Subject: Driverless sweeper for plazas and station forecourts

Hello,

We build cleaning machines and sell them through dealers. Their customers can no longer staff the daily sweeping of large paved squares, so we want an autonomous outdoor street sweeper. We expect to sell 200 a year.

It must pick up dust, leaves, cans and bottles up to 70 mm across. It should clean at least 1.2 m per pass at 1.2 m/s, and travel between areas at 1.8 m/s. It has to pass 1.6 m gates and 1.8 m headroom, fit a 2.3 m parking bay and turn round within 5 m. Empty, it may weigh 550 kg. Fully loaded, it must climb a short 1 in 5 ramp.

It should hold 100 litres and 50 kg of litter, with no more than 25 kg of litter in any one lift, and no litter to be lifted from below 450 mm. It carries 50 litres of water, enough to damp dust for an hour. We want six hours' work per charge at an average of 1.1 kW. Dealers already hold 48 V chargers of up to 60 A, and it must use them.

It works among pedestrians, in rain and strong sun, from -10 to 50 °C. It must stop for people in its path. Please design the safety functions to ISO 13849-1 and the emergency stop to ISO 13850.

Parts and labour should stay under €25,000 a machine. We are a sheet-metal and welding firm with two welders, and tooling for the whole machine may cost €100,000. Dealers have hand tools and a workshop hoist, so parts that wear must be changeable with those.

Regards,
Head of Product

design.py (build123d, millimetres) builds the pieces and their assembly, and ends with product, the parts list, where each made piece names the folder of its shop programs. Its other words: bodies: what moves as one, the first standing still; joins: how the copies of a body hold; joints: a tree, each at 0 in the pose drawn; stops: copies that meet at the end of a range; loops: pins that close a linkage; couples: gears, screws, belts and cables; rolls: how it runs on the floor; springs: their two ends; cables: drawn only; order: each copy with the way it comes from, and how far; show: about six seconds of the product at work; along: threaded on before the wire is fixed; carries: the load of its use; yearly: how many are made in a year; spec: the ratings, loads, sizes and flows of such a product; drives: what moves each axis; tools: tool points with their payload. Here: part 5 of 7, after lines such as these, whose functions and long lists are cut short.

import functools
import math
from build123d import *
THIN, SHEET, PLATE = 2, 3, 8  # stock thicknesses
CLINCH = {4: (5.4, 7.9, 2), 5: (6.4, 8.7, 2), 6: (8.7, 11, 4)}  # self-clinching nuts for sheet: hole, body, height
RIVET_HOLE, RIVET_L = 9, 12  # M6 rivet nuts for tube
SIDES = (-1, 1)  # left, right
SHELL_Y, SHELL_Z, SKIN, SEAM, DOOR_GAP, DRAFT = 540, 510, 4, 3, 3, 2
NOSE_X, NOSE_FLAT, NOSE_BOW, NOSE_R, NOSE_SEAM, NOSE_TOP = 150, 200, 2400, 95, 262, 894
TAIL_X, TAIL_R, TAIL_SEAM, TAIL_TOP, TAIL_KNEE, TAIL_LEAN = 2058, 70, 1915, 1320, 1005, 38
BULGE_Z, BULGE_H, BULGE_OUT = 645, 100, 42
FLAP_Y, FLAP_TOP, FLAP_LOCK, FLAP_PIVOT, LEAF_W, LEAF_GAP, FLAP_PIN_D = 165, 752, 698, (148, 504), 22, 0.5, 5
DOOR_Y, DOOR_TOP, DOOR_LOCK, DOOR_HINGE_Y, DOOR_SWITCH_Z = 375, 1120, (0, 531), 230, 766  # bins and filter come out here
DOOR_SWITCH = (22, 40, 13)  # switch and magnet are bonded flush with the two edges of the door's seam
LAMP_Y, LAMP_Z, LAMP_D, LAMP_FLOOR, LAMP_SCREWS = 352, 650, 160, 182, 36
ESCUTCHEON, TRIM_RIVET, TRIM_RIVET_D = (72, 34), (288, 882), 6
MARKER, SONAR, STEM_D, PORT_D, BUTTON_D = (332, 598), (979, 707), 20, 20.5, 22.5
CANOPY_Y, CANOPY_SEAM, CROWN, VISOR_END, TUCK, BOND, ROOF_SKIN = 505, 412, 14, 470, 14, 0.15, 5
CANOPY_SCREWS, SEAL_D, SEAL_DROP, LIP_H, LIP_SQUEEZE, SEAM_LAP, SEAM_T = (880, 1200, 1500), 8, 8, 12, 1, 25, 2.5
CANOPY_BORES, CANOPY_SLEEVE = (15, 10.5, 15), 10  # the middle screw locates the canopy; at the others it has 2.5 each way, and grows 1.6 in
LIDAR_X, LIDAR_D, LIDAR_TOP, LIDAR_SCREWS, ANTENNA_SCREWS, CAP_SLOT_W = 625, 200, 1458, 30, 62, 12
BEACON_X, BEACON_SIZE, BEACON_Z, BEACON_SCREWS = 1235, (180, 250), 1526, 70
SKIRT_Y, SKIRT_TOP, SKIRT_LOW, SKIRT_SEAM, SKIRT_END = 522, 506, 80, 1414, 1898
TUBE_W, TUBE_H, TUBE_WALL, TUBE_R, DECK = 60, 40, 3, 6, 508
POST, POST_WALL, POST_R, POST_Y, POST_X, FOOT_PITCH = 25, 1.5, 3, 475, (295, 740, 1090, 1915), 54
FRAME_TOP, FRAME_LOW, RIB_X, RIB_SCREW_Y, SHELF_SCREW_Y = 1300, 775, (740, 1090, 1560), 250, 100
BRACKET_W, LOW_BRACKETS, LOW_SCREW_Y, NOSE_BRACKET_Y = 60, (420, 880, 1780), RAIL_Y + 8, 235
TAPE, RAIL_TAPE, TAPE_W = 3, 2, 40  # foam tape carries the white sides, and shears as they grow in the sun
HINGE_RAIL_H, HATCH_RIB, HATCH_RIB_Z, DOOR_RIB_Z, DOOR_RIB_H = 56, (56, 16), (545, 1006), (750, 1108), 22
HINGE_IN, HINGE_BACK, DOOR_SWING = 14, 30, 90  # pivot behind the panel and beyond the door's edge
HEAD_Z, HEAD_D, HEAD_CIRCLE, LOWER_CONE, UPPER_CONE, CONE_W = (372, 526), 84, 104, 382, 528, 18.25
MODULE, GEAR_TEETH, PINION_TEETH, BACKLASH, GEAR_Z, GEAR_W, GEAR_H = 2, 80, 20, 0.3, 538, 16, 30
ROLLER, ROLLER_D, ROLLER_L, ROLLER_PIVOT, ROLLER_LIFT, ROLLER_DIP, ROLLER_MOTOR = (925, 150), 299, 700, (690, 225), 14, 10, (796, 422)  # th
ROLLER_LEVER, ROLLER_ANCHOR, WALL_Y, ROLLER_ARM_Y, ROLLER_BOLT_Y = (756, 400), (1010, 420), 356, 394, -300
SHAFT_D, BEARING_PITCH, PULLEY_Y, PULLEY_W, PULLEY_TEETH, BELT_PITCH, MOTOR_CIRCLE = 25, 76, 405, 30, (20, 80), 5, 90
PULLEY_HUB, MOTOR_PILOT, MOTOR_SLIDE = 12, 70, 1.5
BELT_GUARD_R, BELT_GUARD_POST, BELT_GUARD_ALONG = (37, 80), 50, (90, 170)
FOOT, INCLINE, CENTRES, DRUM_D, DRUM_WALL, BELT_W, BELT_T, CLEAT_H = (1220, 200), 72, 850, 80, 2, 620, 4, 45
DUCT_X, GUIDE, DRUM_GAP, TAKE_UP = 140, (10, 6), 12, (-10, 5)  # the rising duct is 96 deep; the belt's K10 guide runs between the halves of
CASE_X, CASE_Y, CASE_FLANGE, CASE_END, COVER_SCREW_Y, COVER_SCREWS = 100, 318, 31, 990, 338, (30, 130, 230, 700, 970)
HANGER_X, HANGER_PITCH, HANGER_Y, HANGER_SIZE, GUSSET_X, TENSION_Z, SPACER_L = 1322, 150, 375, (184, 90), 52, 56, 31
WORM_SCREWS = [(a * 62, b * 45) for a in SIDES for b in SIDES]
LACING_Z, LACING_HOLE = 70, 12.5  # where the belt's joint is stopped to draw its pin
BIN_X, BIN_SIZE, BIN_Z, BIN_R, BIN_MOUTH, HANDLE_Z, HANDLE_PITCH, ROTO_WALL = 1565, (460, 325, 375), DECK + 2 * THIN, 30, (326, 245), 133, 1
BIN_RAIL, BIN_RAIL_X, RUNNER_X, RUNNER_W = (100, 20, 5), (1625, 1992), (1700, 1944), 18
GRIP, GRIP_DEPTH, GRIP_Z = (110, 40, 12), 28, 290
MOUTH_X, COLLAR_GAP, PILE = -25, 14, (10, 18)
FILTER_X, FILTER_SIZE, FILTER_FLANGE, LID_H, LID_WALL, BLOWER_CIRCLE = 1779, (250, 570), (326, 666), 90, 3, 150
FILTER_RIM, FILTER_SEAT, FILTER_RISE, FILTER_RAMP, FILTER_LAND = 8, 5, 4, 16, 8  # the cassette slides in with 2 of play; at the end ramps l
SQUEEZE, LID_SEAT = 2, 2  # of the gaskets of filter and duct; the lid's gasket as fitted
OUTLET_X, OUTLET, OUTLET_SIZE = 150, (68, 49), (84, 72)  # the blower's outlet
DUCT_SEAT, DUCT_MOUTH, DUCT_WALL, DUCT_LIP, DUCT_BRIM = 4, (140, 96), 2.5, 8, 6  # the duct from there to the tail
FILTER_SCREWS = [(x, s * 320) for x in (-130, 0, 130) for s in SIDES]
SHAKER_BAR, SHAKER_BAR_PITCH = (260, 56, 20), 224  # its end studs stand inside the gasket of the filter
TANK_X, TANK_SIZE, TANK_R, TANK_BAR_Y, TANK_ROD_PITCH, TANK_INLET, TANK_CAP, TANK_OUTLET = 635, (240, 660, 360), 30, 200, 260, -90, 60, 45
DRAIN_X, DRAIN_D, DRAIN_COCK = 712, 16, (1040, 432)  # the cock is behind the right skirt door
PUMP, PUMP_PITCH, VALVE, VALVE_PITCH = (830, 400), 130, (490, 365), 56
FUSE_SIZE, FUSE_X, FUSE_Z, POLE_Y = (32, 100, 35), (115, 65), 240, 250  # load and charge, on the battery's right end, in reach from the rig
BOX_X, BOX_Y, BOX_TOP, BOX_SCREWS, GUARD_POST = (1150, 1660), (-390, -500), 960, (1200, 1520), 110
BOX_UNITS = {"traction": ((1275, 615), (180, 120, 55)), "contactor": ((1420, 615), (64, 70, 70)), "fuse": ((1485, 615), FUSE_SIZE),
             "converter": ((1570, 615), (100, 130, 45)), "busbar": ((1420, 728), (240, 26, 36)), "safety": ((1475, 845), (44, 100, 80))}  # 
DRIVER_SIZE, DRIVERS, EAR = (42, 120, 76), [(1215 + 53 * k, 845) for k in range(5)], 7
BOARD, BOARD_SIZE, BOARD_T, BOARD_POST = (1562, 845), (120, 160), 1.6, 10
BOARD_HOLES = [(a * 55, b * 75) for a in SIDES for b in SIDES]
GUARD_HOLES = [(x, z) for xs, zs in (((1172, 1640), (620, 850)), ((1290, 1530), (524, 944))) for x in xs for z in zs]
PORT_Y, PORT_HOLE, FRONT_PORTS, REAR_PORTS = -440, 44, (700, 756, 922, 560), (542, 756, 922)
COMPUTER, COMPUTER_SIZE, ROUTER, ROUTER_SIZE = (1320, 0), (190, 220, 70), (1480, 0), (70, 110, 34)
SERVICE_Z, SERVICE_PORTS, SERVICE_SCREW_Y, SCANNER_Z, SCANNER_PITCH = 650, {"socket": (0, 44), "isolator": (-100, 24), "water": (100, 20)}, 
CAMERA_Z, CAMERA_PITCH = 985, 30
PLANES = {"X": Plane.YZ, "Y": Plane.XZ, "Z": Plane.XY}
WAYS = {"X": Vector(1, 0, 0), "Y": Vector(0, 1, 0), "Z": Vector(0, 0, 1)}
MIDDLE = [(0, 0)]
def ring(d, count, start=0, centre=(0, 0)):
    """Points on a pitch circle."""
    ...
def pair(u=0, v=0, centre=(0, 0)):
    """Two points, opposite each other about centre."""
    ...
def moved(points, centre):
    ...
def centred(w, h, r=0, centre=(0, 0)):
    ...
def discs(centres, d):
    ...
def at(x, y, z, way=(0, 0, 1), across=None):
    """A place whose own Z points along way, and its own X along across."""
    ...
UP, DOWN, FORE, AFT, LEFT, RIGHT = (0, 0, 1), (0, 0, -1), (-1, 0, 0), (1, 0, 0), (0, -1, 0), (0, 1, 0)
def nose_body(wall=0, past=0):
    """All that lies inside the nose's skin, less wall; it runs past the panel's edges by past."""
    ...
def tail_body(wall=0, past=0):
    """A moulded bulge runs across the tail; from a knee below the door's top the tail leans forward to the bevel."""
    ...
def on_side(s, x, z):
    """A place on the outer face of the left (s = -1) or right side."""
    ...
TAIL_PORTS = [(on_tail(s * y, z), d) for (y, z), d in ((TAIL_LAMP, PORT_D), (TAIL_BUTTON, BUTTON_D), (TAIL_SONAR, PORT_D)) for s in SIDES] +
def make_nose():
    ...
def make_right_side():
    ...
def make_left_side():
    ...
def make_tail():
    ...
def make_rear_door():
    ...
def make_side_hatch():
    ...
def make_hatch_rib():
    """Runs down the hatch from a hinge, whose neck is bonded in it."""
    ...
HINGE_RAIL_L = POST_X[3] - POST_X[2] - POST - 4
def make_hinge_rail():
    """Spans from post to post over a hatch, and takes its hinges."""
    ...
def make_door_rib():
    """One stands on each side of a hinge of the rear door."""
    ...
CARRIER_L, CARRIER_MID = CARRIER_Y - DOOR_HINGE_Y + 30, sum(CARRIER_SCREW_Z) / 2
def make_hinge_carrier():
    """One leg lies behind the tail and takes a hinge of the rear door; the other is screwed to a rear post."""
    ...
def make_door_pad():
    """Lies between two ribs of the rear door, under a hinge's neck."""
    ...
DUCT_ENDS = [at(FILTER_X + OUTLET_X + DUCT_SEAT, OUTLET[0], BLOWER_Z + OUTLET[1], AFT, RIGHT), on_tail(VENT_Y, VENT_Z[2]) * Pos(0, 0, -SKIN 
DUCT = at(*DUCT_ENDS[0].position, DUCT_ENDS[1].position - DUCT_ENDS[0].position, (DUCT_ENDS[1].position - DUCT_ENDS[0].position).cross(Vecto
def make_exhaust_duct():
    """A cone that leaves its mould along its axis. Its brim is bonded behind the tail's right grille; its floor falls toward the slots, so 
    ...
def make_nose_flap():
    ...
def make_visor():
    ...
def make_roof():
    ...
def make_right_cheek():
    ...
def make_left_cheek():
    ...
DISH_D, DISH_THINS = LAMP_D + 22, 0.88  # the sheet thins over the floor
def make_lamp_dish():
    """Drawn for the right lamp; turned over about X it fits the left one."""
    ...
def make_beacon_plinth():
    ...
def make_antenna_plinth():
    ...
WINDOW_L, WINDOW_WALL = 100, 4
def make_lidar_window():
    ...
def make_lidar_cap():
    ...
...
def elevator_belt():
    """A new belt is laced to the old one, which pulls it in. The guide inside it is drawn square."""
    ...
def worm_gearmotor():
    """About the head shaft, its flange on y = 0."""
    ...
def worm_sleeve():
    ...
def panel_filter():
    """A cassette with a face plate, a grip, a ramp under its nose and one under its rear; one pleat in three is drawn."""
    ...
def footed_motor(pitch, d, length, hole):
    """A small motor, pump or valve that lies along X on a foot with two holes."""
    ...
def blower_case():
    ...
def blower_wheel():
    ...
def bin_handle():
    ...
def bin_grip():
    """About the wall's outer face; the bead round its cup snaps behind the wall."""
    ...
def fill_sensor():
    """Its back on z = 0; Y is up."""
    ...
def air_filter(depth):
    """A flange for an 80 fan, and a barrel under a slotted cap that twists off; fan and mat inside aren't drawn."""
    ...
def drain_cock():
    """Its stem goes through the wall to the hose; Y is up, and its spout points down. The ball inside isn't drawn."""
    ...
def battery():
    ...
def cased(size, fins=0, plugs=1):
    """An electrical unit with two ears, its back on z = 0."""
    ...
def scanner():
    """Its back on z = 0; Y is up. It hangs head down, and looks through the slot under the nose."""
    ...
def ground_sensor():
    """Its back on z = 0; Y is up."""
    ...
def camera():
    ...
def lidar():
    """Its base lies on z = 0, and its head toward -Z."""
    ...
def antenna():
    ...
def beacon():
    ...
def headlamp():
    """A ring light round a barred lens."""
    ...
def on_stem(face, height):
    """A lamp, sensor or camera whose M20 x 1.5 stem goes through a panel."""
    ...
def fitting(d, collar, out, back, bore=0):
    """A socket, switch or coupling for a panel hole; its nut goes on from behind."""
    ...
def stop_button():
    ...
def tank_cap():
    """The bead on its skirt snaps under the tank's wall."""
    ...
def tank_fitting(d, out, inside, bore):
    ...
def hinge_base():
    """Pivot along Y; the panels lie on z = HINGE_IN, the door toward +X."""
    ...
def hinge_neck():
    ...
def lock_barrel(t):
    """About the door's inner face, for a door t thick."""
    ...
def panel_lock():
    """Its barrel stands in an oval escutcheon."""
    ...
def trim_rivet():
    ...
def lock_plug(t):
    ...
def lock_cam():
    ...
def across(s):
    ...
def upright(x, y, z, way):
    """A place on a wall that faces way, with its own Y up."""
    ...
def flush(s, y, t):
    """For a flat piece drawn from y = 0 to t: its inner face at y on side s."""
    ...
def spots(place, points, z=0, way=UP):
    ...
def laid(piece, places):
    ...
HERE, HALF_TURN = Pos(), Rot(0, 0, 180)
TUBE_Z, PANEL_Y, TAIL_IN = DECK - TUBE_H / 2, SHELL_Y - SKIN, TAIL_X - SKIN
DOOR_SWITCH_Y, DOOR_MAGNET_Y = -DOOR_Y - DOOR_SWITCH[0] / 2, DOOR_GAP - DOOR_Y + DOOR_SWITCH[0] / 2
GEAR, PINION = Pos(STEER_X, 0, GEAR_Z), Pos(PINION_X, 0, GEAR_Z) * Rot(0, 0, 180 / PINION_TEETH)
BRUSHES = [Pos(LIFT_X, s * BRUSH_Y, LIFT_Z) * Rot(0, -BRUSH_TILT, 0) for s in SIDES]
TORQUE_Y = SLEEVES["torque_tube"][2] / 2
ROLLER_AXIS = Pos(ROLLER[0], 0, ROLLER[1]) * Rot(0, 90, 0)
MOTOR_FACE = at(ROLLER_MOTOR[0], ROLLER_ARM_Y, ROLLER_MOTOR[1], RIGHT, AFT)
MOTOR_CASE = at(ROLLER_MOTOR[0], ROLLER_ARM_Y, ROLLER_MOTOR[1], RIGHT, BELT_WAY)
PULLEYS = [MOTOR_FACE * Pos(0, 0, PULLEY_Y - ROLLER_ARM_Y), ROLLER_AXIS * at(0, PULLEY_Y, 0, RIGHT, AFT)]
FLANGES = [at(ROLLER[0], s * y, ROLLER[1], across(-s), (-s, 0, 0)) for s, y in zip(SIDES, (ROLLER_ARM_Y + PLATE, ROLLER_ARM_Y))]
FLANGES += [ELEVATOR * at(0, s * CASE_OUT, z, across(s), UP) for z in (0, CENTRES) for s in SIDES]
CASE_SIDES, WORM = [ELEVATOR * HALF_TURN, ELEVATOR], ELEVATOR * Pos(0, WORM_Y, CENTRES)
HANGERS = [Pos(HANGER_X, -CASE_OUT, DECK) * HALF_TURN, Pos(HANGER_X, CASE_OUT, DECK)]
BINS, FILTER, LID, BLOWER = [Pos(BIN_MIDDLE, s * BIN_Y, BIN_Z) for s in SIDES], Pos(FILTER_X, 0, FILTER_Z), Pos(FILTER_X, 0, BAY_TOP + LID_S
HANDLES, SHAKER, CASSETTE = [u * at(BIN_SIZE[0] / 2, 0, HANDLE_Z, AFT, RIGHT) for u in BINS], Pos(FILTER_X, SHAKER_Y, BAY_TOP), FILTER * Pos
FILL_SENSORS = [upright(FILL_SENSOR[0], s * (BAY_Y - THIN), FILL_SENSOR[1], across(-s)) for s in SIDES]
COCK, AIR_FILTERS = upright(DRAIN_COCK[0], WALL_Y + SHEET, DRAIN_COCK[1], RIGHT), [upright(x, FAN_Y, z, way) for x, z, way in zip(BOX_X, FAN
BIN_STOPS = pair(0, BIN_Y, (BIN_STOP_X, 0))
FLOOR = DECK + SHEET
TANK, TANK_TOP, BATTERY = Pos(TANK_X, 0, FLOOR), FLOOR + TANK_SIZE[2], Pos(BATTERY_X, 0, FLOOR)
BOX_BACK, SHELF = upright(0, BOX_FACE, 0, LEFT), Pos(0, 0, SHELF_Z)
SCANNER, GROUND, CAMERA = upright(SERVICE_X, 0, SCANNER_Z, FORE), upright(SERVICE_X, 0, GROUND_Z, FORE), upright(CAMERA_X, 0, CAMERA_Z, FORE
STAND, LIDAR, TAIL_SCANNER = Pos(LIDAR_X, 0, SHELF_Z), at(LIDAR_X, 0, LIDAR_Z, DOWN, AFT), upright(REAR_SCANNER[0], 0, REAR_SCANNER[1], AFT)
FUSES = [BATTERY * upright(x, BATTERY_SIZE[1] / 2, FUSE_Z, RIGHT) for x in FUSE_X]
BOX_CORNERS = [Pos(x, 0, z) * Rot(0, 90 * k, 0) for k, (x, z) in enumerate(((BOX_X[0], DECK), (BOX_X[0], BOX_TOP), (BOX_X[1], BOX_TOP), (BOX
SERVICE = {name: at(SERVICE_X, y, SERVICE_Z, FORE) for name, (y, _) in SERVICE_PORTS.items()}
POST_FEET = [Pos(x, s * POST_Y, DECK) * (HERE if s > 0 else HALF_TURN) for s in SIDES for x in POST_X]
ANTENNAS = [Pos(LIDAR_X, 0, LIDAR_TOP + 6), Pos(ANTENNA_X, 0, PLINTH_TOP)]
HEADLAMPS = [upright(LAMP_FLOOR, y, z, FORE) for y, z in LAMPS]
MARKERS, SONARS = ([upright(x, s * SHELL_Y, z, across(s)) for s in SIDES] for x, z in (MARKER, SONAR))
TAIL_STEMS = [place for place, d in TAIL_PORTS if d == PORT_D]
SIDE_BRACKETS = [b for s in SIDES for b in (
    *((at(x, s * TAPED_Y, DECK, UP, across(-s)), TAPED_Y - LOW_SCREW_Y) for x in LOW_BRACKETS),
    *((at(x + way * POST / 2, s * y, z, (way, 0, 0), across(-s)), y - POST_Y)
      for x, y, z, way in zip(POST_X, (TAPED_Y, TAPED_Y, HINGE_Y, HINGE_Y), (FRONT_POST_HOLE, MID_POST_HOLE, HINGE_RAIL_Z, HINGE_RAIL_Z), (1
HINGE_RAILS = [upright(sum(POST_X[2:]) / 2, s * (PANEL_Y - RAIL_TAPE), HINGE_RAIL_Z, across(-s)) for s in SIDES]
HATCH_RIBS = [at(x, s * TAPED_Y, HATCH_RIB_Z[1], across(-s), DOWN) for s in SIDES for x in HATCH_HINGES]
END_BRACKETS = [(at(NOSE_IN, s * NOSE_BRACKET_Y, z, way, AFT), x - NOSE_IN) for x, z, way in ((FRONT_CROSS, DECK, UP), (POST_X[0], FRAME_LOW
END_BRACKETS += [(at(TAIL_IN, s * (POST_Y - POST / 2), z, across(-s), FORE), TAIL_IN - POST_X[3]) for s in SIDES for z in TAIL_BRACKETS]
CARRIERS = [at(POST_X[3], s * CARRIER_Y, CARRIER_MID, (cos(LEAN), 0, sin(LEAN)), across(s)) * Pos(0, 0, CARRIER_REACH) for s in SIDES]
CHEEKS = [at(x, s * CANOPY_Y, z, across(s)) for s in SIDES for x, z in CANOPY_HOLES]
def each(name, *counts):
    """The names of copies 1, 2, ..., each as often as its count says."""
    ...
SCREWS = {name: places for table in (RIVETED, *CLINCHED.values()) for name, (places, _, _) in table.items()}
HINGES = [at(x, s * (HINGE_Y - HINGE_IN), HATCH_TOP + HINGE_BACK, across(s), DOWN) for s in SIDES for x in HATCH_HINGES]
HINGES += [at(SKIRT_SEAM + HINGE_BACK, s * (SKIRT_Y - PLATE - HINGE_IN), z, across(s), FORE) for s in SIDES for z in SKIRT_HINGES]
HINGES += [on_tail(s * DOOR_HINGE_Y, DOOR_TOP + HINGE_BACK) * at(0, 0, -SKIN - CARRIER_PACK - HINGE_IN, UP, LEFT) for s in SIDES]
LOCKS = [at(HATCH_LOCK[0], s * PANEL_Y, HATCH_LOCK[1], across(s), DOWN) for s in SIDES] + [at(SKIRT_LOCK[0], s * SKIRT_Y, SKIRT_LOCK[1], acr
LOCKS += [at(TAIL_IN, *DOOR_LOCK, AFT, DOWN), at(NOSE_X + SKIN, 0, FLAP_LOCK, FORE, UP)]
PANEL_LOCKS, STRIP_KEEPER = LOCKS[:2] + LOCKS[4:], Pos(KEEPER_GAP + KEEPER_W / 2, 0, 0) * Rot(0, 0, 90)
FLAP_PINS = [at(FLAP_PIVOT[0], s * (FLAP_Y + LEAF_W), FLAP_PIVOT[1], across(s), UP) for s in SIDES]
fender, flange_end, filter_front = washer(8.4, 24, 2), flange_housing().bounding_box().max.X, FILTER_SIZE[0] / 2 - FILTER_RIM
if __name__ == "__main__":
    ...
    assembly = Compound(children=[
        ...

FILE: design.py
        flush(1, ROLLER_ARM_Y, PLATE) * make_motor_arm(),  # Motor arm-1
        at(ROLLER_PIVOT[0], -TORQUE_Y, ROLLER_PIVOT[1], RIGHT) * make_torque_tube(),  # Torque tube-1
        Pos(ROLLER_PIVOT[0], 0, ROLLER_PIVOT[1]) * make_roller_rod(),  # Roller rod-1
        *laid(flange_housing(), FLANGES),  # Flange bearing
        *laid(flange_ring(), FLANGES),  # Flange bearing ring
        *laid(set_screw(6, 6), [p * at(0, SHAFT_D / 2 + 6, RING_SCREW_Z, RIGHT) for p in FLANGES]),  # Ring set screw
        *laid(cap_screw(8, 20), [p for f in FLANGES[:2] for p in spots(f, pair(BEARING_PITCH / 2), FLANGE_T)]),  # Arm bearing screw
        ROLLER_AXIS * make_roller_shaft(),  # Roller shaft-1
        ROLLER_AXIS * roller_brush(),  # Roller brush-1
        ROLLER_AXIS * at(22, ROLLER_BOLT_Y, 0, AFT) * cap_screw(8, 55),  # Roller bolt-1
        *laid(parallel_key(ROLLER_KEY[1] - ROLLER_KEY[0]), [ROLLER_AXIS * at(0, ROLLER_KEY[0], 0, RIGHT, AFT), ELEVATOR * at(0, HEAD_KEY[0], CENTRES, RIGHT, AFT)]),  # Shaft key
        MOTOR_CASE * roller_motor(),  # Roller motor-1
        MOTOR_FACE * Rot(180, 0, 0) * keyed_shaft(MOTOR_SHAFT_D - 0.02, 4.96, 2, -53, 29.9, (-48, -18)),  # Roller motor shaft-1
        *laid(washer(6.4, 12, 1.6), spots(MOTOR_CASE, ring(MOTOR_CIRCLE, 4, 45), PLATE)),  # Motor washer
        *laid(cap_screw(6, 20), spots(MOTOR_CASE, ring(MOTOR_CIRCLE, 4, 45), PLATE + 1.6)),  # Motor screw
        PULLEYS[0] * pulley(0, MOTOR_SHAFT_D, 5.04, MOTOR_SHAFT_D / 2 + 2.3),  # Motor pulley-1
        PULLEYS[1] * pulley(1, SHAFT_D + 0.02, 8.04, SHAFT_D / 2 + 3.3),  # Roller pulley-1
        *laid(set_screw(6, 8), [PINION * at(0, PINION_BORE / 2 + 8, SET_SCREW_Z, RIGHT), *(p * at(0, d / 2 + 8, PULLEY_W + PULLEY_HUB / 2, RIGHT) for p, d in zip(PULLEYS, (MOTOR_SHAFT_D, SHAFT_D)))]),  # Hub set screw
        roller_belt(),  # Roller belt-1
        *laid(hex_post(8, BELT_GUARD_POST, 5, 6), [at(x, ROLLER_ARM_Y + PLATE, z, RIGHT) for x, z in BELT_GUARD_HOLES]),  # Belt guard post
        make_belt_guard(),  # Belt guard-1
        *laid(button_screw(5, 10), [at(x, BELT_GUARD_Y + SHEET, z, RIGHT) for x, z in BELT_GUARD_HOLES]),  # Belt guard screw

        *laid(make_elevator_side(), CASE_SIDES),  # Elevator side
        *laid(make_elevator_hanger(), HANGERS),  # Elevator hanger
        *laid(make_hanger_gusset(), [p * Pos(s * GUSSET_X, 0, 0) for p in HANGERS for s in SIDES]),  # Hanger gusset
        *laid(make_tension_lug(), [p * Pos(0, CASE_OUT, TENSION_Z) for p in CASE_SIDES]),  # Tension lug
        *laid(hex_bolt(8, 40), [p * Pos(0, CASE_OUT + 9, flange_end + 40) for p in CASE_SIDES]),  # Tension bolt
        *laid(nut(8), [p * Pos(0, CASE_OUT + 9, TENSION_Z + PLATE) for p in CASE_SIDES]),  # Tension nut
        *laid(coach_bolt(), [f * at(u, v, -SHEET, DOWN, AFT) for f in FLANGES[2:] for u, v in pair(BEARING_PITCH / 2)]),  # Drum bearing screw
        *laid(nut(8, True), [p for f in FLANGES[2:] for p in spots(f, pair(BEARING_PITCH / 2), FLANGE_T)]),  # Drum bearing nut
        ELEVATOR * make_foot_shaft(),  # Foot shaft-1
        ELEVATOR * Pos(0, 0, CENTRES) * make_head_shaft(),  # Head shaft-1
        *laid(make_drum_tube(), [ELEVATOR * at(0, s * DRUM_GAP / 2, z, across(s)) for z in (0, CENTRES) for s in SIDES]),  # Drum tube
        *laid(make_drum_disc(), [ELEVATOR * at(0, s * y, z, across(s)) for z in (0, CENTRES) for s in SIDES for y in DRUM_DISC_Y]),  # Drum disc
        ELEVATOR * elevator_belt(),  # Elevator belt-1
        *laid(brick(PILE[0], CENTRES, PILE[1], 1), [ELEVATOR * at(-DRUM_D / 2 - BELT_T - PILE[0] / 2, s * CASE_Y, CENTRES / 2, across(-s), AFT) for s in SIDES]),  # Belt skirt
        ELEVATOR * make_front_cover(),  # Front cover-1
        ELEVATOR * make_back_cover(),  # Back cover-1
        ELEVATOR * make_head_cover(),  # Head cover-1
        *laid(membrane_grommet(LACING_HOLE, 1.2), [p * at(LACING[0], CASE_Y, LACING[1], RIGHT) for p in CASE_SIDES]),  # Lacing grommet
        ELEVATOR * make_boot_pan(),  # Boot pan-1
        *laid(wing_screw(12), SCREWS["boot"]),  # Boot screw
        *laid(button_screw(6, 10), SCREWS["cover"]),  # Cover screw
        WORM * worm_gearmotor(),  # Elevator gearmotor-1
        WORM * worm_sleeve(),  # Elevator gearmotor sleeve-1
        *laid(make_worm_spacer(), [WORM * at(x, 0, z, LEFT) for x, z in WORM_SCREWS]),  # Worm spacer
        *laid(cap_screw(6, 45), SCREWS["worm"]),  # Worm screw
        *laid(cap_screw(6, 16), SCREWS["hanger"]),  # Hanger screw

        make_bin_bay(),  # Bin bay-1
        *laid(cap_screw(6, 16), SCREWS["bay"]),  # Bay screw
        make_bay_floor(),  # Bay floor-1
        Pos(0, 0, COLLAR_Z + THIN) * make_bin_divider(),  # Bin divider-1
        *laid(bin_seal(), [Pos(BIN_MIDDLE, s * BIN_Y, COLLAR_Z) for s in SIDES]),  # Bin seal
        *laid(make_bin_runner(), [Pos(0, s * BIN_Y + way * (BIN_MOUTH[1] / 2 + PILE[0] + 1 + RUNNER_W / 2), COLLAR_Z) for s in SIDES for way in SIDES]),  # Bin runner
        *laid(fill_sensor(), FILL_SENSORS),  # Fill sensor
        *laid(make_filter_rail(), [FILTER * Pos((FILTER_RAIL_L - FILTER_SIZE[0]) / 2, 0, 0) * turn for turn in (HALF_TURN, HERE)]),  # Filter rail
        *laid(make_filter_step(), [FILTER * Pos(-FILTER_SIZE[0] / 2, s * (FILTER_SIZE[1] / 2 - 7), FILTER_TRACK) for s in SIDES]),  # Filter step
        CASSETTE * panel_filter(),  # Dust filter-1
        CASSETTE * Pos((FILTER_BACK - filter_front) / 2, 0, 0) * sponge_frame(FILTER_BACK + filter_front, FILTER_SIZE[1] - 2 * FILTER_RIM, FILTER_RIM, FILTER_SEAT + SQUEEZE),  # Filter gasket-1
        *laid(wing_screw(30), SCREWS["filter"]),  # Filter screw
        SHAKER * make_shaker_bar(),  # Shaker bar-1
        SHAKER * Pos(0, 0, THIN) * footed_motor(SHAKER_PITCH, 44, 56, 5),  # Filter shaker-1
        *laid(revolved((0, 0), (2.5, 0), (2.5, 14.4), (1.9, 15), (0, 15)), spots(SHAKER, SHAKER_STUDS, -THIN)),  # Shaker stud
        *laid(nut(5, True), spots(SHAKER, pair(SHAKER_PITCH / 2), THIN + 3) + spots(SHAKER, pair(SHAKER_BAR_PITCH / 2), THIN)),  # Shaker nut
        LID * Pos(0, 0, -LID_SEAT) * lid_gasket(),  # Lid gasket-1
        LID * make_filter_lid(),  # Filter lid-1
        *laid(washer(6.4, 18, 1.6), spots(LID, FILTER_SCREWS, LID_WALL) + spots(BLOWER, BLOWER_SCREWS, -LID_WALL, DOWN)),  # Lid washer
        *laid(cap_screw(6, 16), SCREWS["lid"]),  # Lid screw
        BLOWER * Pos(0, SHAKER_Y, -LID_WALL) * grommet(LID_WALL, LID_PORT, 5, 1.2),  # Lid grommet-1
        BLOWER * blower_case(),  # Blower-1
        BLOWER * blower_wheel(),  # Blower impeller-1
        *laid(button_screw(6, 12), spots(BLOWER, BLOWER_SCREWS, -LID_WALL - 1.6, DOWN)),  # Blower screw
        DUCT * make_exhaust_duct(),  # Exhaust duct-1
        DUCT_ENDS[0] * Pos(0, 0, -DUCT_SEAT - SQUEEZE) * sponge_frame(*OUTLET_SIZE, DUCT_LIP, DUCT_SEAT + SQUEEZE),  # Duct gasket-1
        *laid(make_bin(), BINS),  # Bin
        *laid(bin_handle(), HANDLES),  # Bin handle
        *laid(bin_grip(), [u * upright(0, s * BIN_SIZE[1] / 2, GRIP_Z, across(s)) for u in BINS for s in SIDES]),  # Bin grip
        *laid(fender, [p for handle in HANDLES for p in spots(handle, pair(HANDLE_PITCH / 2), -ROTO_WALL, DOWN)]),  # Handle washer
        *laid(hex_bolt(8, 20), [p for handle in HANDLES for p in spots(handle, pair(HANDLE_PITCH / 2), -ROTO_WALL - 2, DOWN)]),  # Handle bolt
        *laid(washer(8.4, 16, 1.6), spots(HERE, BIN_STOPS, DECK + THIN)),  # Bin stop washer
        *laid(cap_screw(8, 16), spots(HERE, BIN_STOPS, DECK + THIN + 1.6)),  # Bin stop
        *laid(nut(8, True), spots(HERE, BIN_STOPS, DECK, DOWN)),  # Bin stop nut

        TANK * make_water_tank(),  # Water tank-1
        Pos(TANK_X, TANK_CAP, TANK_TOP) * tank_cap(),  # Tank cap-1
        Pos(TANK_X, TANK_INLET, TANK_TOP) * tank_fitting(STEM_D, 30, 90, 8),  # Tank inlet-1
        at(TANK_X, TANK_SIZE[1] / 2, FLOOR + TANK_OUTLET, RIGHT) * tank_fitting(STEM_D, 44, 70, 6),  # Tank strainer-1
        at(DRAIN_X, 0, FLOOR, DOWN) * tank_fitting(DRAIN_D, 22, ROTO_WALL, 10),  # Tank drain-1
        COCK * drain_cock(),  # Drain cock-1
        *laid(make_tank_bar(), [Pos(TANK_X, s * TANK_BAR_Y, TANK_TOP) for s in SIDES]),  # Tank bar
        *laid(revolved(*shank(6, 390), (0, 0)), spots(HERE, TANK_RODS, DECK + 379)),  # Tie rod
        *laid(nut(6), spots(HERE, TANK_RODS, FLOOR)),  # Rod lock nut
        *laid(make_rod_sleeve(), spots(HERE, TANK_RODS, FLOOR + HEXES[6][1])),  # Rod sleeve
        *laid(nut(6, True), spots(HERE, TANK_RODS, TANK_TOP + SHEET) + spots(HERE, TANK_RODS, DECK, DOWN)),  # Rod nut
        Pos(*PUMP, FLOOR) * footed_motor(PUMP_PITCH, 70, 110, 6),  # Water pump-1
        Pos(*VALVE, FLOOR) * footed_motor(VALVE_PITCH, 32, 38, 6),  # Water valve-1
        *laid(cap_screw(6, 12), SCREWS["pump"]),  # Pump screw

        BATTERY * battery(),  # Battery-1
        *laid(cap_screw(6, 12), SCREWS["battery"]),  # Battery screw
        FUSES[0] * cased(FUSE_SIZE),  # Battery fuse-1
        FUSES[1] * cased(FUSE_SIZE),  # Charge fuse-1
        *laid(cap_screw(4, 10), [p for fuse in FUSES for p in spots(fuse, ears((0, 0), FUSE_SIZE), SHEET)]),  # Fuse screw
        make_electrical_box(),  # Electrical box-1
        *laid(cap_screw(6, 16), SCREWS["box"]),  # Box screw
        *laid(grommet(SHEET), spots(HERE, DECK_PORTS, DECK)),  # Grommet
        *laid(membrane_grommet(), [at(x, PORT_Y, z, AFT) for x, row in ((BOX_X[0], FRONT_PORTS), (BOX_X[1] - SHEET, REAR_PORTS)) for z in row]),  # Box grommet
        *laid(corner_bead(), BOX_CORNERS),  # Corner bead
        BOX_BACK * Pos(BOX_UNITS["traction"][0]) * cased(BOX_UNITS["traction"][1], 14, 5),  # Traction controller-1
        BOX_BACK * Pos(BOX_UNITS["contactor"][0]) * cased(BOX_UNITS["contactor"][1], 0, 2),  # Main contactor-1
        BOX_BACK * Pos(BOX_UNITS["fuse"][0]) * cased(BOX_UNITS["fuse"][1]),  # Main fuse-1
        BOX_BACK * Pos(BOX_UNITS["converter"][0]) * cased(BOX_UNITS["converter"][1], 9, 2),  # Converter-1
        BOX_BACK * Pos(BOX_UNITS["busbar"][0]) * cased(BOX_UNITS["busbar"][1], 0, 12),  # Fused busbar-1
        BOX_BACK * Pos(BOX_UNITS["safety"][0]) * cased(BOX_UNITS["safety"][1]),  # Safety controller-1
        AIR_FILTERS[0] * air_filter(18),  # Outlet filter-1
        AIR_FILTERS[1] * air_filter(52),  # Cooling fan-1
        *laid(cap_screw(4, 8), SCREWS["fan"]),  # Fan screw
        *laid(cased(DRIVER_SIZE, 4), spots(BOX_BACK, DRIVERS)),  # Motor driver
        *laid(cap_screw(4, 8), SCREWS["unit"]),  # Unit screw
        *laid(hex_post(5.5, BOARD_POST, 3, 5), spots(BOX_BACK, moved(BOARD_HOLES, BOARD))),  # Board post
        BOX_BACK * Pos(*BOARD, BOARD_POST) * make_controller_board(),  # Controller board-1
        *laid(cap_screw(3, 6), spots(BOX_BACK, moved(BOARD_HOLES, BOARD), BOARD_POST + BOARD_T)),  # Board screw

        *laid(hex_post(8, GUARD_POST, 5, 6), SCREWS["guard"]),  # Guard post
        Pos(0, BOX_FACE - GUARD_POST, 0) * make_box_guard(),  # Box guard-1
        Pos(0, BOX_FACE - GUARD_POST, 0) * box_gasket(),  # Box gasket-1
        *laid(button_screw(5, 10), spots(BOX_BACK, GUARD_HOLES, GUARD_POST + SHEET)),  # Guard screw
        make_service_plate(),  # Service plate-1
        *laid(cap_screw(6, 16), SCREWS["service"]),  # Service screw
        SERVICE["socket"] * fitting(SERVICE_PORTS["socket"][1], 64, 30, 44),  # Charge socket-1
        SERVICE["isolator"] * fitting(SERVICE_PORTS["isolator"][1], 52, 34, 50),  # Isolator-1
        SERVICE["water"] * fitting(SERVICE_PORTS["water"][1], 30, 36, 34, 9),  # Water coupling-1
        SERVICE["socket"] * Pos(0, 0, -SHEET) * panel_nut(SERVICE_PORTS["socket"][1], 55, 6),  # Socket nut-1
        SERVICE["isolator"] * Pos(0, 0, -SHEET) * panel_nut(SERVICE_PORTS["isolator"][1], 32, 6),  # Isolator nut-1
        SERVICE["water"] * Pos(0, 0, -SHEET) * panel_nut(SERVICE_PORTS["water"][1], 27, 6),  # Coupling nut-1
        *laid(scanner(), [SCANNER, TAIL_SCANNER]),  # Safety scanner
        GROUND * ground_sensor(),  # Ground sensor-1
        *laid(cap_screw(5, 8), SCREWS["scanner"] + SCREWS["rear scanner"]),  # Scanner screw

        *laid(make_post_foot(), POST_FEET),  # Post foot
        *laid(make_front_post(), [Pos(POST_X[0], s * POST_Y, 0) for s in SIDES]),  # Front post
        *laid(make_middle_post(), [Pos(x, s * POST_Y, 0) for s in SIDES for x in POST_X[1:3]]),  # Middle post
        *laid(make_rear_post(), [Pos(POST_X[3], s * POST_Y, 0) for s in SIDES]),  # Rear post
        *laid(make_top_rail(), [Pos(0, s * POST_Y, FRAME_TOP - POST / 2) for s in SIDES]),  # Top rail
        *laid(make_waist_rail(), [Pos(0, s * POST_Y, FRAME_LOW - POST / 2) for s in SIDES]),  # Waist rail
        *laid(make_top_cross(), [Pos(x, 0, FRAME_TOP - POST / 2) for x in (*RIB_X, POST_X[3])]),  # Top cross
        Pos(POST_X[0], 0, FRAME_LOW - POST / 2) * make_nose_cross(),  # Nose cross-1
        *laid(washer(6.4, 18, 1.6), [p * Pos(0, 0, -1.6) for p in SCREWS["foot"]]),  # Foot washer
        *laid(cap_screw(6, 16), SCREWS["foot"]),  # Foot screw
        make_computer_shelf(),  # Computer shelf-1
        *laid(cap_screw(6, 16), SCREWS["shelf"]),  # Shelf screw
        SHELF * Pos(COMPUTER) * cased(COMPUTER_SIZE, 16, 5),  # Computer-1
        SHELF * Pos(ROUTER) * cased(ROUTER_SIZE, 0, 3),  # Radio router-1
        make_lidar_shelf(),  # Lidar shelf-1
        STAND * make_lidar_stand(),  # Lidar stand-1
        *laid(cap_screw(4, 8), SCREWS["computer"] + SCREWS["stand"]),  # Computer screw
        make_camera_mast(),  # Camera mast-1
        *laid(cap_screw(6, 16), SCREWS["mast"]),  # Mast screw
        CAMERA * camera(),  # Front camera-1
        *laid(cap_screw(4, 10), spots(CAMERA, pair(CAMERA_PITCH / 2), -SHEET, DOWN)),  # Camera screw
        make_front_rib(),  # Front rib-1
        make_middle_rib(),  # Middle rib-1
        make_rear_rib(),  # Rear rib-1
        *laid(washer(6.4, 18, 1.6), [p * Pos(0, 0, -1.6) for p in SCREWS["rib"]]),  # Rib washer
        *laid(button_screw(6, 20), SCREWS["rib"]),  # Rib screw

        make_nose(),  # Nose-1
        make_left_side(),  # Left side-1
        make_right_side(),  # Right side-1
        make_tail(),  # Tail-1
        make_left_cheek(),  # Left cheek-1
        make_right_cheek(),  # Right cheek-1
        make_roof(),  # Roof-1
        make_visor(),  # Visor-1
        *laid(make_side_bracket(), [p for p, _ in SIDE_BRACKETS]),  # Side bracket
        *laid(brick(TAPE_W, 50, TAPE, 2), [p * at(0, 0, BRACKET_W / 2 + SHEET, FORE, UP) for k, (p, _) in enumerate(SIDE_BRACKETS) if k % 7 < 5]),  # Bracket pad
        *laid(make_hinge_rail(), HINGE_RAILS),  # Hinge rail
        *laid(brick(HINGE_RAIL_L, TAPE_W, RAIL_TAPE, 2), [p * Pos(0, (TAPE_W - HINGE_RAIL_H) / 2, -RAIL_TAPE) for p in HINGE_RAILS]),  # Rail tape
        *laid(make_end_bracket(), [p for p, _ in END_BRACKETS]),  # End bracket
        *laid(make_hinge_carrier(), CARRIERS),  # Hinge carrier
        *laid(brick(CARRIER_L - 12, TAPE_W, RAIL_TAPE, 2), [p * Pos(-CARRIER_L / 2 - 5, 0, 0) for p in CARRIERS]),  # Carrier tape
        *laid(cap_screw(6, 16), SCREWS["carrier"]),  # Carrier screw
        *laid(cap_screw(6, 16), SCREWS["panel"]),  # Panel screw
        *laid(make_cheek_boss(), [p * at(0, 0, -SKIN, DOWN) for p in CHEEKS]),  # Cheek boss
        *laid(make_canopy_sleeve(), [p * at(0, 0, THIN, DOWN) for p in CHEEKS]),  # Canopy sleeve
        *laid(washer(CANOPY_SLEEVE, 22, THIN + 1), CHEEKS),  # Canopy washer
        *laid(washer(6.6, 22, THIN), [p * Pos(0, 0, THIN) for p in CHEEKS]),  # Sleeve washer
        *laid(button_screw(6, 35), SCREWS["canopy"]),  # Canopy screw
        *laid(canopy_seal(), [Pos(0, s * (CANOPY_Y + SEAL_D / 3), 0) for s in SIDES]),  # Canopy seal
        *laid(trim_rivet(), [on_side(s, *TRIM_RIVET) for s in SIDES]),  # Trim rivet
        lip_seal(nose_body(SKIN, 8), NOSE_X, NOSE_SEAM - SEAM, NOSE_TOP),  # Nose seal-1
        lip_seal(tail_body(SKIN, 8), TAIL_SEAM + SEAM, TAIL_X, TAIL_TOP),  # Tail seal-1
        seam_tape().mirror(Plane.XZ),  # Left seam tape-1
        seam_tape(),  # Right seam tape-1
        visor_tape(),  # Visor tape-1
        *laid(make_lamp_dish(), [Pos(0, 0, 2 * LAMP_Z) * Rot(180, 0, 0), HERE]),  # Lamp dish
        *laid(headlamp(), HEADLAMPS),  # Headlamp
        *laid(cap_screw(4, 10), [p for lamp in HEADLAMPS for p in spots(lamp, pair(LAMP_SCREWS), -DISH_THINS * SHEET, DOWN)]),  # Headlamp screw
        *laid(on_stem(Face(Wire([Edge.make_ellipse(33, 25)])), 14), MARKERS),  # Marker lamp
        *laid(on_stem(discs(MIDDLE, 26)[0], 3), SONARS + [p for p, _ in TAIL_PORTS[4:6]]),  # Ultrasonic sensor
        *laid(on_stem(centred(40, 110, 16), 14), [p for p, _ in TAIL_PORTS[:2]]),  # Tail lamp
        *laid(stop_button(), [p for p, _ in TAIL_PORTS[2:4]]),  # Stop button
        *laid(panel_nut(22, 27, 6), [p * Pos(0, 0, -SKIN) for p, _ in TAIL_PORTS[2:4]]),  # Stop button nut
        TAIL_PORTS[6][0] * on_stem(discs(MIDDLE, 32)[0], 12),  # Rear camera-1
        TAIL_PORTS[7][0] * on_stem(discs(MIDDLE, 28)[0], 8),  # Reset button-1
        *laid(panel_nut(STEM_D, 27, 6), [p * Pos(0, 0, -SKIN) for p in MARKERS + SONARS + TAIL_STEMS] + [p * Pos(0, 0, -THIN) for p in FILL_SENSORS] + [COCK * Pos(0, 0, -SHEET)]),  # Panel nut
        Pos(LIDAR_X, 0, LIDAR_TOP - WINDOW_L) * make_lidar_window(),  # Lidar window-1
        Pos(LIDAR_X, 0, LIDAR_TOP) * make_lidar_cap(),  # Lidar cap-1
        LIDAR * lidar(),  # Lidar-1
        *laid(cap_screw(5, 10), spots(LIDAR, pair(0, LIDAR_SCREWS), SHEET)),  # Lidar screw
        *laid(antenna(), ANTENNAS),  # Satellite antenna
        *laid(cap_screw(5, 16), spots(ANTENNAS[0], pair(0, ANTENNA_SCREWS), -10, DOWN)),  # Cap screw
        make_beacon_plinth(),  # Beacon plinth-1
        Pos(BEACON_X, 0, BEACON_Z) * beacon(),  # Beacon-1
        make_antenna_plinth(),  # Antenna plinth-1
        *laid(cap_screw(5, 10), spots(Pos(BEACON_X, 0, BEACON_Z), pair(0, BEACON_SCREWS), -SHEET, DOWN) + spots(ANTENNAS[1], pair(0, ANTENNA_SCREWS), -SHEET, DOWN)),  # Plinth screw

        *laid(make_side_hatch(), [flush(s, PANEL_Y, SKIN) for s in SIDES]),  # Side hatch
        *laid(make_hatch_rib(), HATCH_RIBS),  # Hatch rib
        *laid(brick(HATCH_RIB_Z[1] - HATCH_RIB_Z[0], TAPE_W, TAPE, 2), [p * Pos((HATCH_RIB_Z[1] - HATCH_RIB_Z[0]) / 2, 0, -TAPE) for p in HATCH_RIBS]),  # Rib tape
        *laid(make_skirt_door(), [flush(s, SKIRT_Y, SHEET) for s in SIDES]),  # Skirt door
        *laid(make_door_stile(), [flush(s, SKIRT_Y - PLATE, PLATE) for s in SIDES]),  # Door stile
        make_rear_door(),  # Rear door-1
        *laid(make_door_rib(), [Pos(0, s * DOOR_HINGE_Y + way * (20.2 + PLATE / 2), 0) for s in SIDES for way in SIDES]),  # Door rib
        *laid(make_door_pad(), [p * at(73, 0, HINGE_IN, UP, RIGHT) for p in HINGES[-2:]]),  # Door pad
        *laid(brick(40, 12, 25, 3), [upright(TAIL_IN + BULGE_OUT - 0.1, s * BIN_Y, BULGE_Z, FORE) for s in SIDES]),  # Bin buffer
        upright(TAIL_IN, DOOR_SWITCH_Y, DOOR_SWITCH_Z, FORE) * brick(*DOOR_SWITCH, 3),  # Door switch-1
        upright(TAIL_IN, DOOR_MAGNET_Y, DOOR_SWITCH_Z, FORE) * brick(*DOOR_SWITCH, 3),  # Door magnet-1
        make_nose_flap(),  # Nose flap-1
        *laid(hinge_base(), HINGES),  # Hinge base
        *laid(hinge_neck(), HINGES),  # Hinge neck
        *laid(make_flap_leaf(), [Pos(FLAP_PIVOT[0], s * y, FLAP_PIVOT[1]) for y in (FLAP_Y + LEAF_W / 2, FLAP_Y - LEAF_W / 2 - LEAF_GAP) for s in SIDES]),  # Flap leaf
        *laid(clevis_pin(FLAP_PIN_D, 2 * LEAF_W + LEAF_GAP), FLAP_PINS),  # Flap pin
        *laid(e_clip(FLAP_PIN_D), [p * at(0, 0, -2 * LEAF_W - LEAF_GAP - 0.22, DOWN, AFT) for p in FLAP_PINS]),  # Flap clip
        *laid(make_hatch_keeper(), [p * STRIP_KEEPER for p in LOCKS[:2]]),  # Hatch keeper
        *laid(make_door_keeper(), [p * Pos(KEEPER_GAP + 35, 0, 0) for p in LOCKS[2:4]] + [upright(TAIL_IN, s * DOOR_Y, SHELL_Z + 20, AFT) for s in SIDES]),  # Door keeper
        LOCKS[5] * STRIP_KEEPER * make_flap_keeper(),  # Flap keeper-1
        *laid(panel_lock(), PANEL_LOCKS),  # Panel lock
        *laid(lock_plug(SKIN), PANEL_LOCKS),  # Panel lock plug
        *laid(lock_barrel(SHEET), LOCKS[2:4]),  # Skirt lock
        *laid(lock_plug(SHEET), LOCKS[2:4]),  # Skirt lock plug
        *laid(panel_nut(19, 24, 3), LOCKS),  # Lock nut
        *laid(lock_cam(), LOCKS),  # Lock cam
        *laid(button_screw(5, 6), [p * at(0, 0, -14.2, DOWN) for p in LOCKS]),  # Cam screw
    ])


# ---------------------------------------------------------------- the product

def c(name, *numbers):
    """Copies by their numbers."""
    return [f"{name}-{k}" for k in numbers]


def run(name, last, first=1):
    return c(name, *range(first, last + 1))


def share(name, k, each=1):
    """The k-th set of each copies, counted from 0: left, then right."""
    return run(name, (k + 1) * each, k * each + 1)


def one(*names):
    return [f"{name}-1" for name in names]


def made(material, finish, *names, **more):
    return {name: {"folder": name.lower().replace(" ", "_"), "material": material, "finish": finish, **more} for name in names}


def standard(size, *names, finish="zinc steel"):
    return {name: {"bought": size, "finish": finish} for name in names}


def unit(what, finish, grams, material=None, threads=None, **more):
    return {"bought": what, "finish": finish, "grams": grams, **({"material": material} if material else {}), **({"threads": threads} if threads else {}), **more}


def thread(d, points, a, b, male=False, pitch=None, axis="Z"):
    pitch = pitch or {3: 0.5, 4: 0.7, 5: 0.8, 6: 1, 8: 1.25, 10: 1.5, 12: 1.75}[d]
    return [{"male": male, "d": d, "pitch": pitch, **{key: list(PLANES[axis].from_local_coords(p) + WAYS[axis] * w) for key, w in (("from", a), ("to", b))}} for p in points]


def spot(place, x=0, y=0, z=0):
    return [round(v, 3) for v in (place * Pos(x, y, z)).position]


def heading(place, way=UP):
    return [round(v, 6) for v in (place * Pos(way)).position - place.position]


def put(names, way=UP, travel=60, **more):
    return {"put": names, "from": list(way), "travel": travel, **more}


def led(names, *moves):
    """Comes in along several straight moves, given from its place outward."""
    return {"put": names, "path": [[round(v * far, 3) for v in way] for way, far in moves]}


def group(name, *steps):
    return {"group": name, "steps": [{"put": steps[0]}, *steps[1:]]}


def joined(how, names, *others):
    return [[name, other, how] for name in names for other in others]


def hinge(name, on, moves, place, way=UP, **more):
    return {"name": name, "type": "hinge", "on": on, "moves": moves, "at": spot(place), "axis": heading(place, way), **more}


STEEL, ALLOY, BLACK, WHITE, GLOSS = "mild steel S235", "aluminium 5052-H32", "#242628 paint", "#f2f3f2 plastic", "#0c0d0f plastic"
HANDS, DOORS = ("left", "right"), ("left hatch", "right hatch", "left skirt door", "right skirt door", "rear door", "nose flap")
DOOR_COPIES = c("Side hatch", 1, 2) + c("Skirt door", 1, 2) + one("Rear door", "Nose flap")
HINGE_SEATS = each("Hinge rail", 2, 2) + each("Hinge post", 2, 2) + run("Hinge carrier", 2)
DOOR_FITTINGS = [c("Rib tape", 1, 2), c("Rib tape", 3, 4), c("Door stile", 1), c("Door stile", 2), run("Bin buffer", 2) + run("Door rib", 4) + one("Door magnet"), []]
DOOR_RIBS = [c("Hatch rib", 1, 2), c("Hatch rib", 3, 4), [], [], run("Door pad", 2), []]
BARRELS = c("Panel lock", 1, 2) + c("Skirt lock", 1, 2) + c("Panel lock", 3, 4)
PLUGS = [name.replace("lock", "lock plug") for name in BARRELS]
KEEPERS = c("Hatch keeper", 1, 2) + run("Door keeper", 3) + one("Flap keeper")
LIFTS = ("left brush", "right brush", "roller")
ACTUATORS = list(zip(run("Lift actuator", 3) + one("Gate actuator"), run("Actuator rod", 3) + one("Gate actuator rod")))
BRUSH_UP, BRUSH_DOWN, SLOPE, SLOPE_BACK = heading(BRUSHES[0]), heading(BRUSHES[0], DOWN), heading(ELEVATOR), heading(ELEVATOR, AFT)

TRANSAXLE = "transaxle 48 V: 1.8 kW 3000 rpm brushless motor with two-channel safety encoder and spring brake, 24:1 gearbox and differential"
SERVO_UNIT = "servo motor 48 V 400 W with encoder, 1.3 N m spring brake and 30:1 planetary gearbox, 60 flange"
BRUSH_UNIT = "brushless motor 48 V 90 W with Hall encoder and 20:1 worm gearbox, 140 rpm, IP65"
ACTUATOR = "self-locking screw actuator 24 V 1000 N, stroke 80, with potentiometer, end switches and a long fork end"
GATE_ACTUATOR = "self-locking screw actuator 24 V 200 N, stroke 80, 60 mm/s, IP66, with CAN driver, potentiometer, end switches and a long fork end"
ROLLER_UNIT = "brushless motor 48 V 800 W 2500 rpm with Hall encoder, 80 flange"
WORM_UNIT = "brushless motor 48 V 200 W with Hall encoder and 20:1 hollow-shaft worm gearbox"
BLOWER_UNIT = "radial blower with brushless motor 48 V 400 W, built-in CAN speed driver and Hall encoder"
FILTER_UNIT = "pleated polyester filter cassette 296 x 570 x 56, 2.5 m2, with a soft gasket foamed onto its rim"
HINGE_UNIT, ENCODER_UNIT = "concealed gooseneck torque hinge 6 N m, bond-on, 90 degrees", "absolute hollow-shaft safety encoder 58, CANopen Safety, bore 10"
STEM_THREAD = thread(STEM_D, MIDDLE, 0, -16, True, 1.5)

pieces = {
    **made(STEEL, BLACK, "Side rail", "Front member", "Cross member", "Rear member", "Stringer", "Axle post", "Axle plate", "Steering plate", "Deck", "Tank stop", "Bin tray", "Bin rail", "Chamber wall", "Chamber cover", "Roller hood",
           "Throat plate", "Inner lug", "Outer lug", "Brush anchor", "Roller anchor", "Apron", "Rear skirt", "Mudguard", "Hinge post", "Door sill", "Front stay", "Side stay", "Bumper", "Fork crown", "Fork leg",
           "Lift arm", "Pivot tube", "Spring bar", "Swing arm", "Swing plate", "Lever arm", "Idler plate", "Motor arm", "Torque tube", "Service plate", "Camera mast",
           "Post foot", "Front post", "Middle post", "Rear post", "Top rail", "Waist rail", "Top cross", "Nose cross"),
    **made(STEEL, "zinc steel", "Cross strip", "Side strip", "Drive pillar", "Drive plate", "Gear guard", "Stop sleeve", "Swing stop", "Hub spacer", "Axle spacer", "Worm spacer", "Rod sleeve", "Tank bar", "Roller rod",
           "Elevator side", "Elevator hanger", "Hanger gusset", "Tension lug", "Foot shaft", "Head shaft", "Drum tube", "Drum disc"),
    **made("structural steel S355", BLACK, "Steering stem", threads=thread(SEAT_D, MIDDLE, GEAR_Z, UPPER_CONE - 1, True, 1.5)),
    **made("steel C45", "zinc steel", "Steering gear", "Steering pinion", "Front axle", "Roller shaft", "Lift pin"),
    **made("structural steel S355", BLACK, "Swing pin"),
    **made("aluminium 6061-T6", "aluminium", "Steering head", "Brush hub", "Cheek boss"),
    **made("aluminium 6061-T6", BLACK, "Lidar cap"),
    **made(ALLOY, "aluminium", "Front cover", "Back cover", "Bin bay", "Bay floor", "Electrical box", "Computer shelf", "Side bracket", "End bracket", "Door stile", "Hatch keeper", "Flap keeper", "Door keeper",
           "Head cover"),
    **made("stainless steel 304", "stainless steel", "Boot pan"),
    **made(ALLOY, "aluminium", "Bin divider", "Filter rail", "Box guard", "Lidar stand", "Hinge rail", "Hatch rib"),
    **made(ALLOY, BLACK, "Skirt door"),
    **made("spring steel", "zinc steel", "Swing spring"),
    **made("rubber EPDM", "black rubber", "Front flap", "Rear flap", "Side flap"),
    **made("ASA", WHITE, "Nose", "Left side", "Right side", "Tail", "Rear door", "Side hatch", "Nose flap", "Lamp dish", "Door rib"),
    **made("ASA", GLOSS, "Left cheek", "Right cheek", "Roof", "Beacon plinth", "Antenna plinth"),
    **made("ABS", "dark grey plastic", "Front rib", "Middle rib", "Rear rib", "Filter lid", "Belt guard"),
    **made("PC", GLOSS, "Visor"),
    **made("acrylic", "#24272b plastic", "Lidar window"),
    **made("PA12", "#1b1c1e plastic", "Flap leaf"),
    **made("HDPE", "#2f5d3a plastic", "Bin"),
    **made("HDPE", "#dfe6e8 plastic", "Water tank"),
    **made("FR4", "green", "Controller board"),
    **made(STEEL, BLACK, "Litter gate", "Gate arm", "Gate lug", "Gate anchor", "Scanner mast", "Scale cradle", "Lidar shelf"),
    **made(STEEL, "zinc steel", "Front strip", "Hinge carrier", "Canopy sleeve"),
    **made(ALLOY, "aluminium", "Bin runner", "Filter step"),
    **made("ASA", WHITE, "Door pad"),
    **made("ABS", "#1b1c1e plastic", "Exhaust duct"),
    **made(ALLOY, "aluminium", "Shaker bar"),

    **standard("ISO4762 M3x6", "Board screw"), **standard("ISO4762 M4x8", "Unit screw", "Computer screw", "Fan screw"), **standard("ISO4762 M4x10", "Encoder screw", "Camera screw", "Headlamp screw", "Fuse screw"),
    **standard("ISO4762 M5x8", "Scanner screw"), **standard("ISO4762 M5x10", "Plinth screw", "Lidar screw", "Pinion screw, thread lock"), **standard("STUD M5x15", "Shaker stud"), **standard("ISO4762 M5x16", "Servo screw", "Cap screw"),
    **standard("ISO4762 M6x12", "Pump screw", "Battery screw", "Gearmotor screw", "Load cell screw"), **standard("ISO4762 M6x20", "Motor screw", "Disc screw"), **standard("ISO4762 M6x45", "Worm screw"),
    **standard("ISO4762 M6x16", "Lid screw", "Hanger screw", "Bay screw", "Box screw", "Service screw", "Foot screw", "Shelf screw", "Mast screw", "Panel screw", "Carrier screw"),
    **standard("ISO4762 M8x16", "Bin stop"), **standard("ISO4762 M8x20", "Head screw", "Arm bearing screw"), **standard("ISO4762 M8x55", "Roller bolt"), **standard("ISO4762 M8x80", "Pillar screw"),
    **standard("ISO7380 M4x12", "Flap screw"), **standard("ISO7380 M5x6", "Cam screw"), **standard("ISO7380 M5x10", "Guard screw", "Belt guard screw"), **standard("ISO7380 M6x10", "Cover screw", "Chamber screw"),
    **standard("ISO7380 M6x12", "Blower screw"), **standard("ISO7380 M6x20", "Rib screw"), **standard("ISO7380 M6x35", "Canopy screw", finish="blackened steel"), **standard("ISO7380 M8x25", "Stop screw"),
    **standard("ISO4017 M8x16", "Pin bolt", "Idler bolt"), **standard("ISO4017 M8x20", "Hub bolt", "Handle bolt"), **standard("ISO4017 M8x40", "Tension bolt"), **standard("ISO4017 M10x35", "Axle bolt"),
    **standard("ISO4017 M12x25", "Fork bolt"), **standard("ISO4026 M4x4", "Rotor set screw"), **standard("ISO4026 M6x6", "Ring set screw"), **standard("ISO4026 M6x8", "Hub set screw"), **standard("ISO4026 M6x12", "Gear set screw"),
    **standard("ISO4032 M6", "Rod lock nut"), **standard("ISO4032 M8", "Tension nut"), **standard("ISO7040 M6", "Rod nut"), **standard("ISO7040 M8", "Drum bearing nut", "Bin stop nut"), **standard("ISO7040 M10", "Wheel nut", "Axle nut"),
    **standard("ISO7040 M5", "Shaker nut"), **standard("ISO7089 M6", "Motor washer"), **standard("ISO7089 M8", "Bin stop washer"),
    **standard("ROD M6x390", "Tie rod"), **standard("DIN6799 4", "Flap clip", finish="stainless steel"), **standard("DIN6799 8", "Clevis clip", "Gate clip"),
    **{f"Clinch nut M{d}": {"bought": f"CLINCH M{d}", "finish": "zinc steel"} for d in CLINCH},
    "Rivet nut": unit("flush rivet nut M6", "zinc steel", 4, "steel", thread(6, MIDDLE, 4, RIVET_L)),  # drawn without the bulge that is pulled up behind the wall
    "Drum bearing screw": unit("cup head square neck bolt ISO 8678 M8 x 25", "zinc steel", 15, "steel", thread(8, MIDDLE, -3, -25, True)),
    "Nozzle nut": unit("thin nut M10 x 1", "stainless steel", 5, "stainless steel 304", thread(10, MIDDLE, 0, -5, pitch=1)),
    "Canopy washer": unit("EPDM sponge washer 10 x 22 x 3", "black rubber", 1, "foam"),
    "Sleeve washer": unit("extra large washer ISO 7094 M6", "blackened steel", 5, "steel"),
    "Pinion washer": unit("extra large washer ISO 7094 M5", "zinc steel", 4, "steel"),
    "Canopy seal": unit("EPDM sponge cord 8", "black rubber", 45, "foam"),
    "Trim rivet": unit("push-in trim rivet for a 6 hole, head 14", "black plastic", 1, "PA6"),
    "Nose seal": unit("EPDM sponge lip seal 12 x 22, cut from the roll", "black rubber", 50, "foam"),
    "Tail seal": unit("EPDM sponge lip seal 12 x 22, cut from the roll", "black rubber", 50, "foam"),
    "Left seam tape": unit("glass-fibre tape 50 wide, bedded in polyurethane", "#1b1c1e plastic", 330, "fabric"),
    "Right seam tape": unit("glass-fibre tape 50 wide, bedded in polyurethane", "#1b1c1e plastic", 330, "fabric"),
    "Visor tape": unit("glass-fibre tape 50 wide, bedded in polyurethane", "#1b1c1e plastic", 130, "fabric"),
    "Bracket pad": unit("double-sided acrylic foam tape 40 x 3", "dark grey plastic", 5, "foam"),
    "Rib tape": unit("double-sided acrylic foam tape 40 x 3", "dark grey plastic", 40, "foam"),
    "Rail tape": unit("double-sided acrylic foam tape 40 x 2", "dark grey plastic", 45, "foam"),
    "Carrier tape": unit("double-sided acrylic foam tape 40 x 2", "dark grey plastic", 14, "foam"),
    "Box gasket": unit("self-adhesive EPDM sponge strip 14 x 5", "black rubber", 25, "foam"),
    "Filter gasket": unit(FILTER_UNIT, "black rubber", 12, "foam"),
    "Duct gasket": unit("self-adhesive soft EPDM sponge strip 8 x 6", "black rubber", 2, "foam"),
    "Lid gasket": unit("self-adhesive EPDM sponge strip 30 x 3, trimmed and punched in place", "black rubber", 20, "foam"),
    "Tank pad": unit("self-adhesive EPDM sponge pad 30 x 30 x 6", "black rubber", 1, "foam"),
    "Corner bead": unit("bead of polyurethane seam sealant", "#6b6f73 rubber", 7, "rubber"),
    "Bin seal": unit("self-adhesive brush strip 10 x 18", "#1b1c1e plastic", 70, "felt"),  # polypropylene pile
    "Belt skirt": unit("self-adhesive brush strip 10 x 18", "#1b1c1e plastic", 55, "felt"),
    "Filter screw": unit("wing screw DIN 316 M6 x 30", "zinc steel", 14, "steel", thread(6, MIDDLE, 0, -30, True)),
    "Boot screw": unit("wing screw DIN 316 M6 x 12 with nylon patch", "stainless steel", 11, "stainless steel 304", thread(6, MIDDLE, 0, -12, True)),
    "Pilot bush": unit("polymer bush 10 x 12 x 8", "#d9c9a0 plastic", 1, "acetal (POM)"),
    "Foot washer": unit("large washer ISO 7093 M6", "zinc steel", 3, "steel"),
    "Bin buffer": unit("self-adhesive rubber buffer 40 x 12 x 25", "black rubber", 14, "rubber EPDM"),
    "Wheel bearing inner ring": unit("sealed ball bearing 6205-2RS", "steel", 45, "steel"),
    "Wheel bearing outer ring": unit("sealed ball bearing 6205-2RS", "steel", 85, "steel"),
    "Flap pin": unit("grooved clevis pin 5 x 48", "stainless steel", 8, "stainless steel 304"),
    "Lid washer": unit("large washer ISO 7093 M6", "zinc steel", 3, "steel"),
    "Rib washer": unit("large washer ISO 7093 M6", "zinc steel", 3, "steel"),
    "Pin washer": unit("large washer ISO 7093 M8", "zinc steel", 6, "steel"),
    "Handle washer": unit("large washer ISO 7093 M8", "zinc steel", 6, "steel"),
    "Hub washer": unit("shaft end washer 8.4 x 32 x 3", "zinc steel", 17, "steel"),
    "Stem key": unit("parallel key DIN 6885 A 8 x 7 x 28", "steel", 11, "steel"),
    "Shaft key": unit("parallel key DIN 6885 A 8 x 7 x 32", "steel", 13, "steel"),
    "Stem nut": unit("self-locking bearing nut KMK 7, M35 x 1.5", "zinc steel", 60, "steel", thread(SEAT_D, MIDDLE, 0, 8, pitch=1.5)),
    "Stem bearing cup": unit("tapered roller bearing 30207", "steel", 130, "steel"),
    "Stem bearing cone": unit("tapered roller bearing 30207", "steel", 200, "steel"),
    "Stem seal": unit("shaft lip seal 50 x 72 x 7", "black rubber", 25, "rubber NBR"),
    "Flange bearing": unit("sealed flange bearing SBLF205", "#3c5a78 paint", 280, "cast iron"),
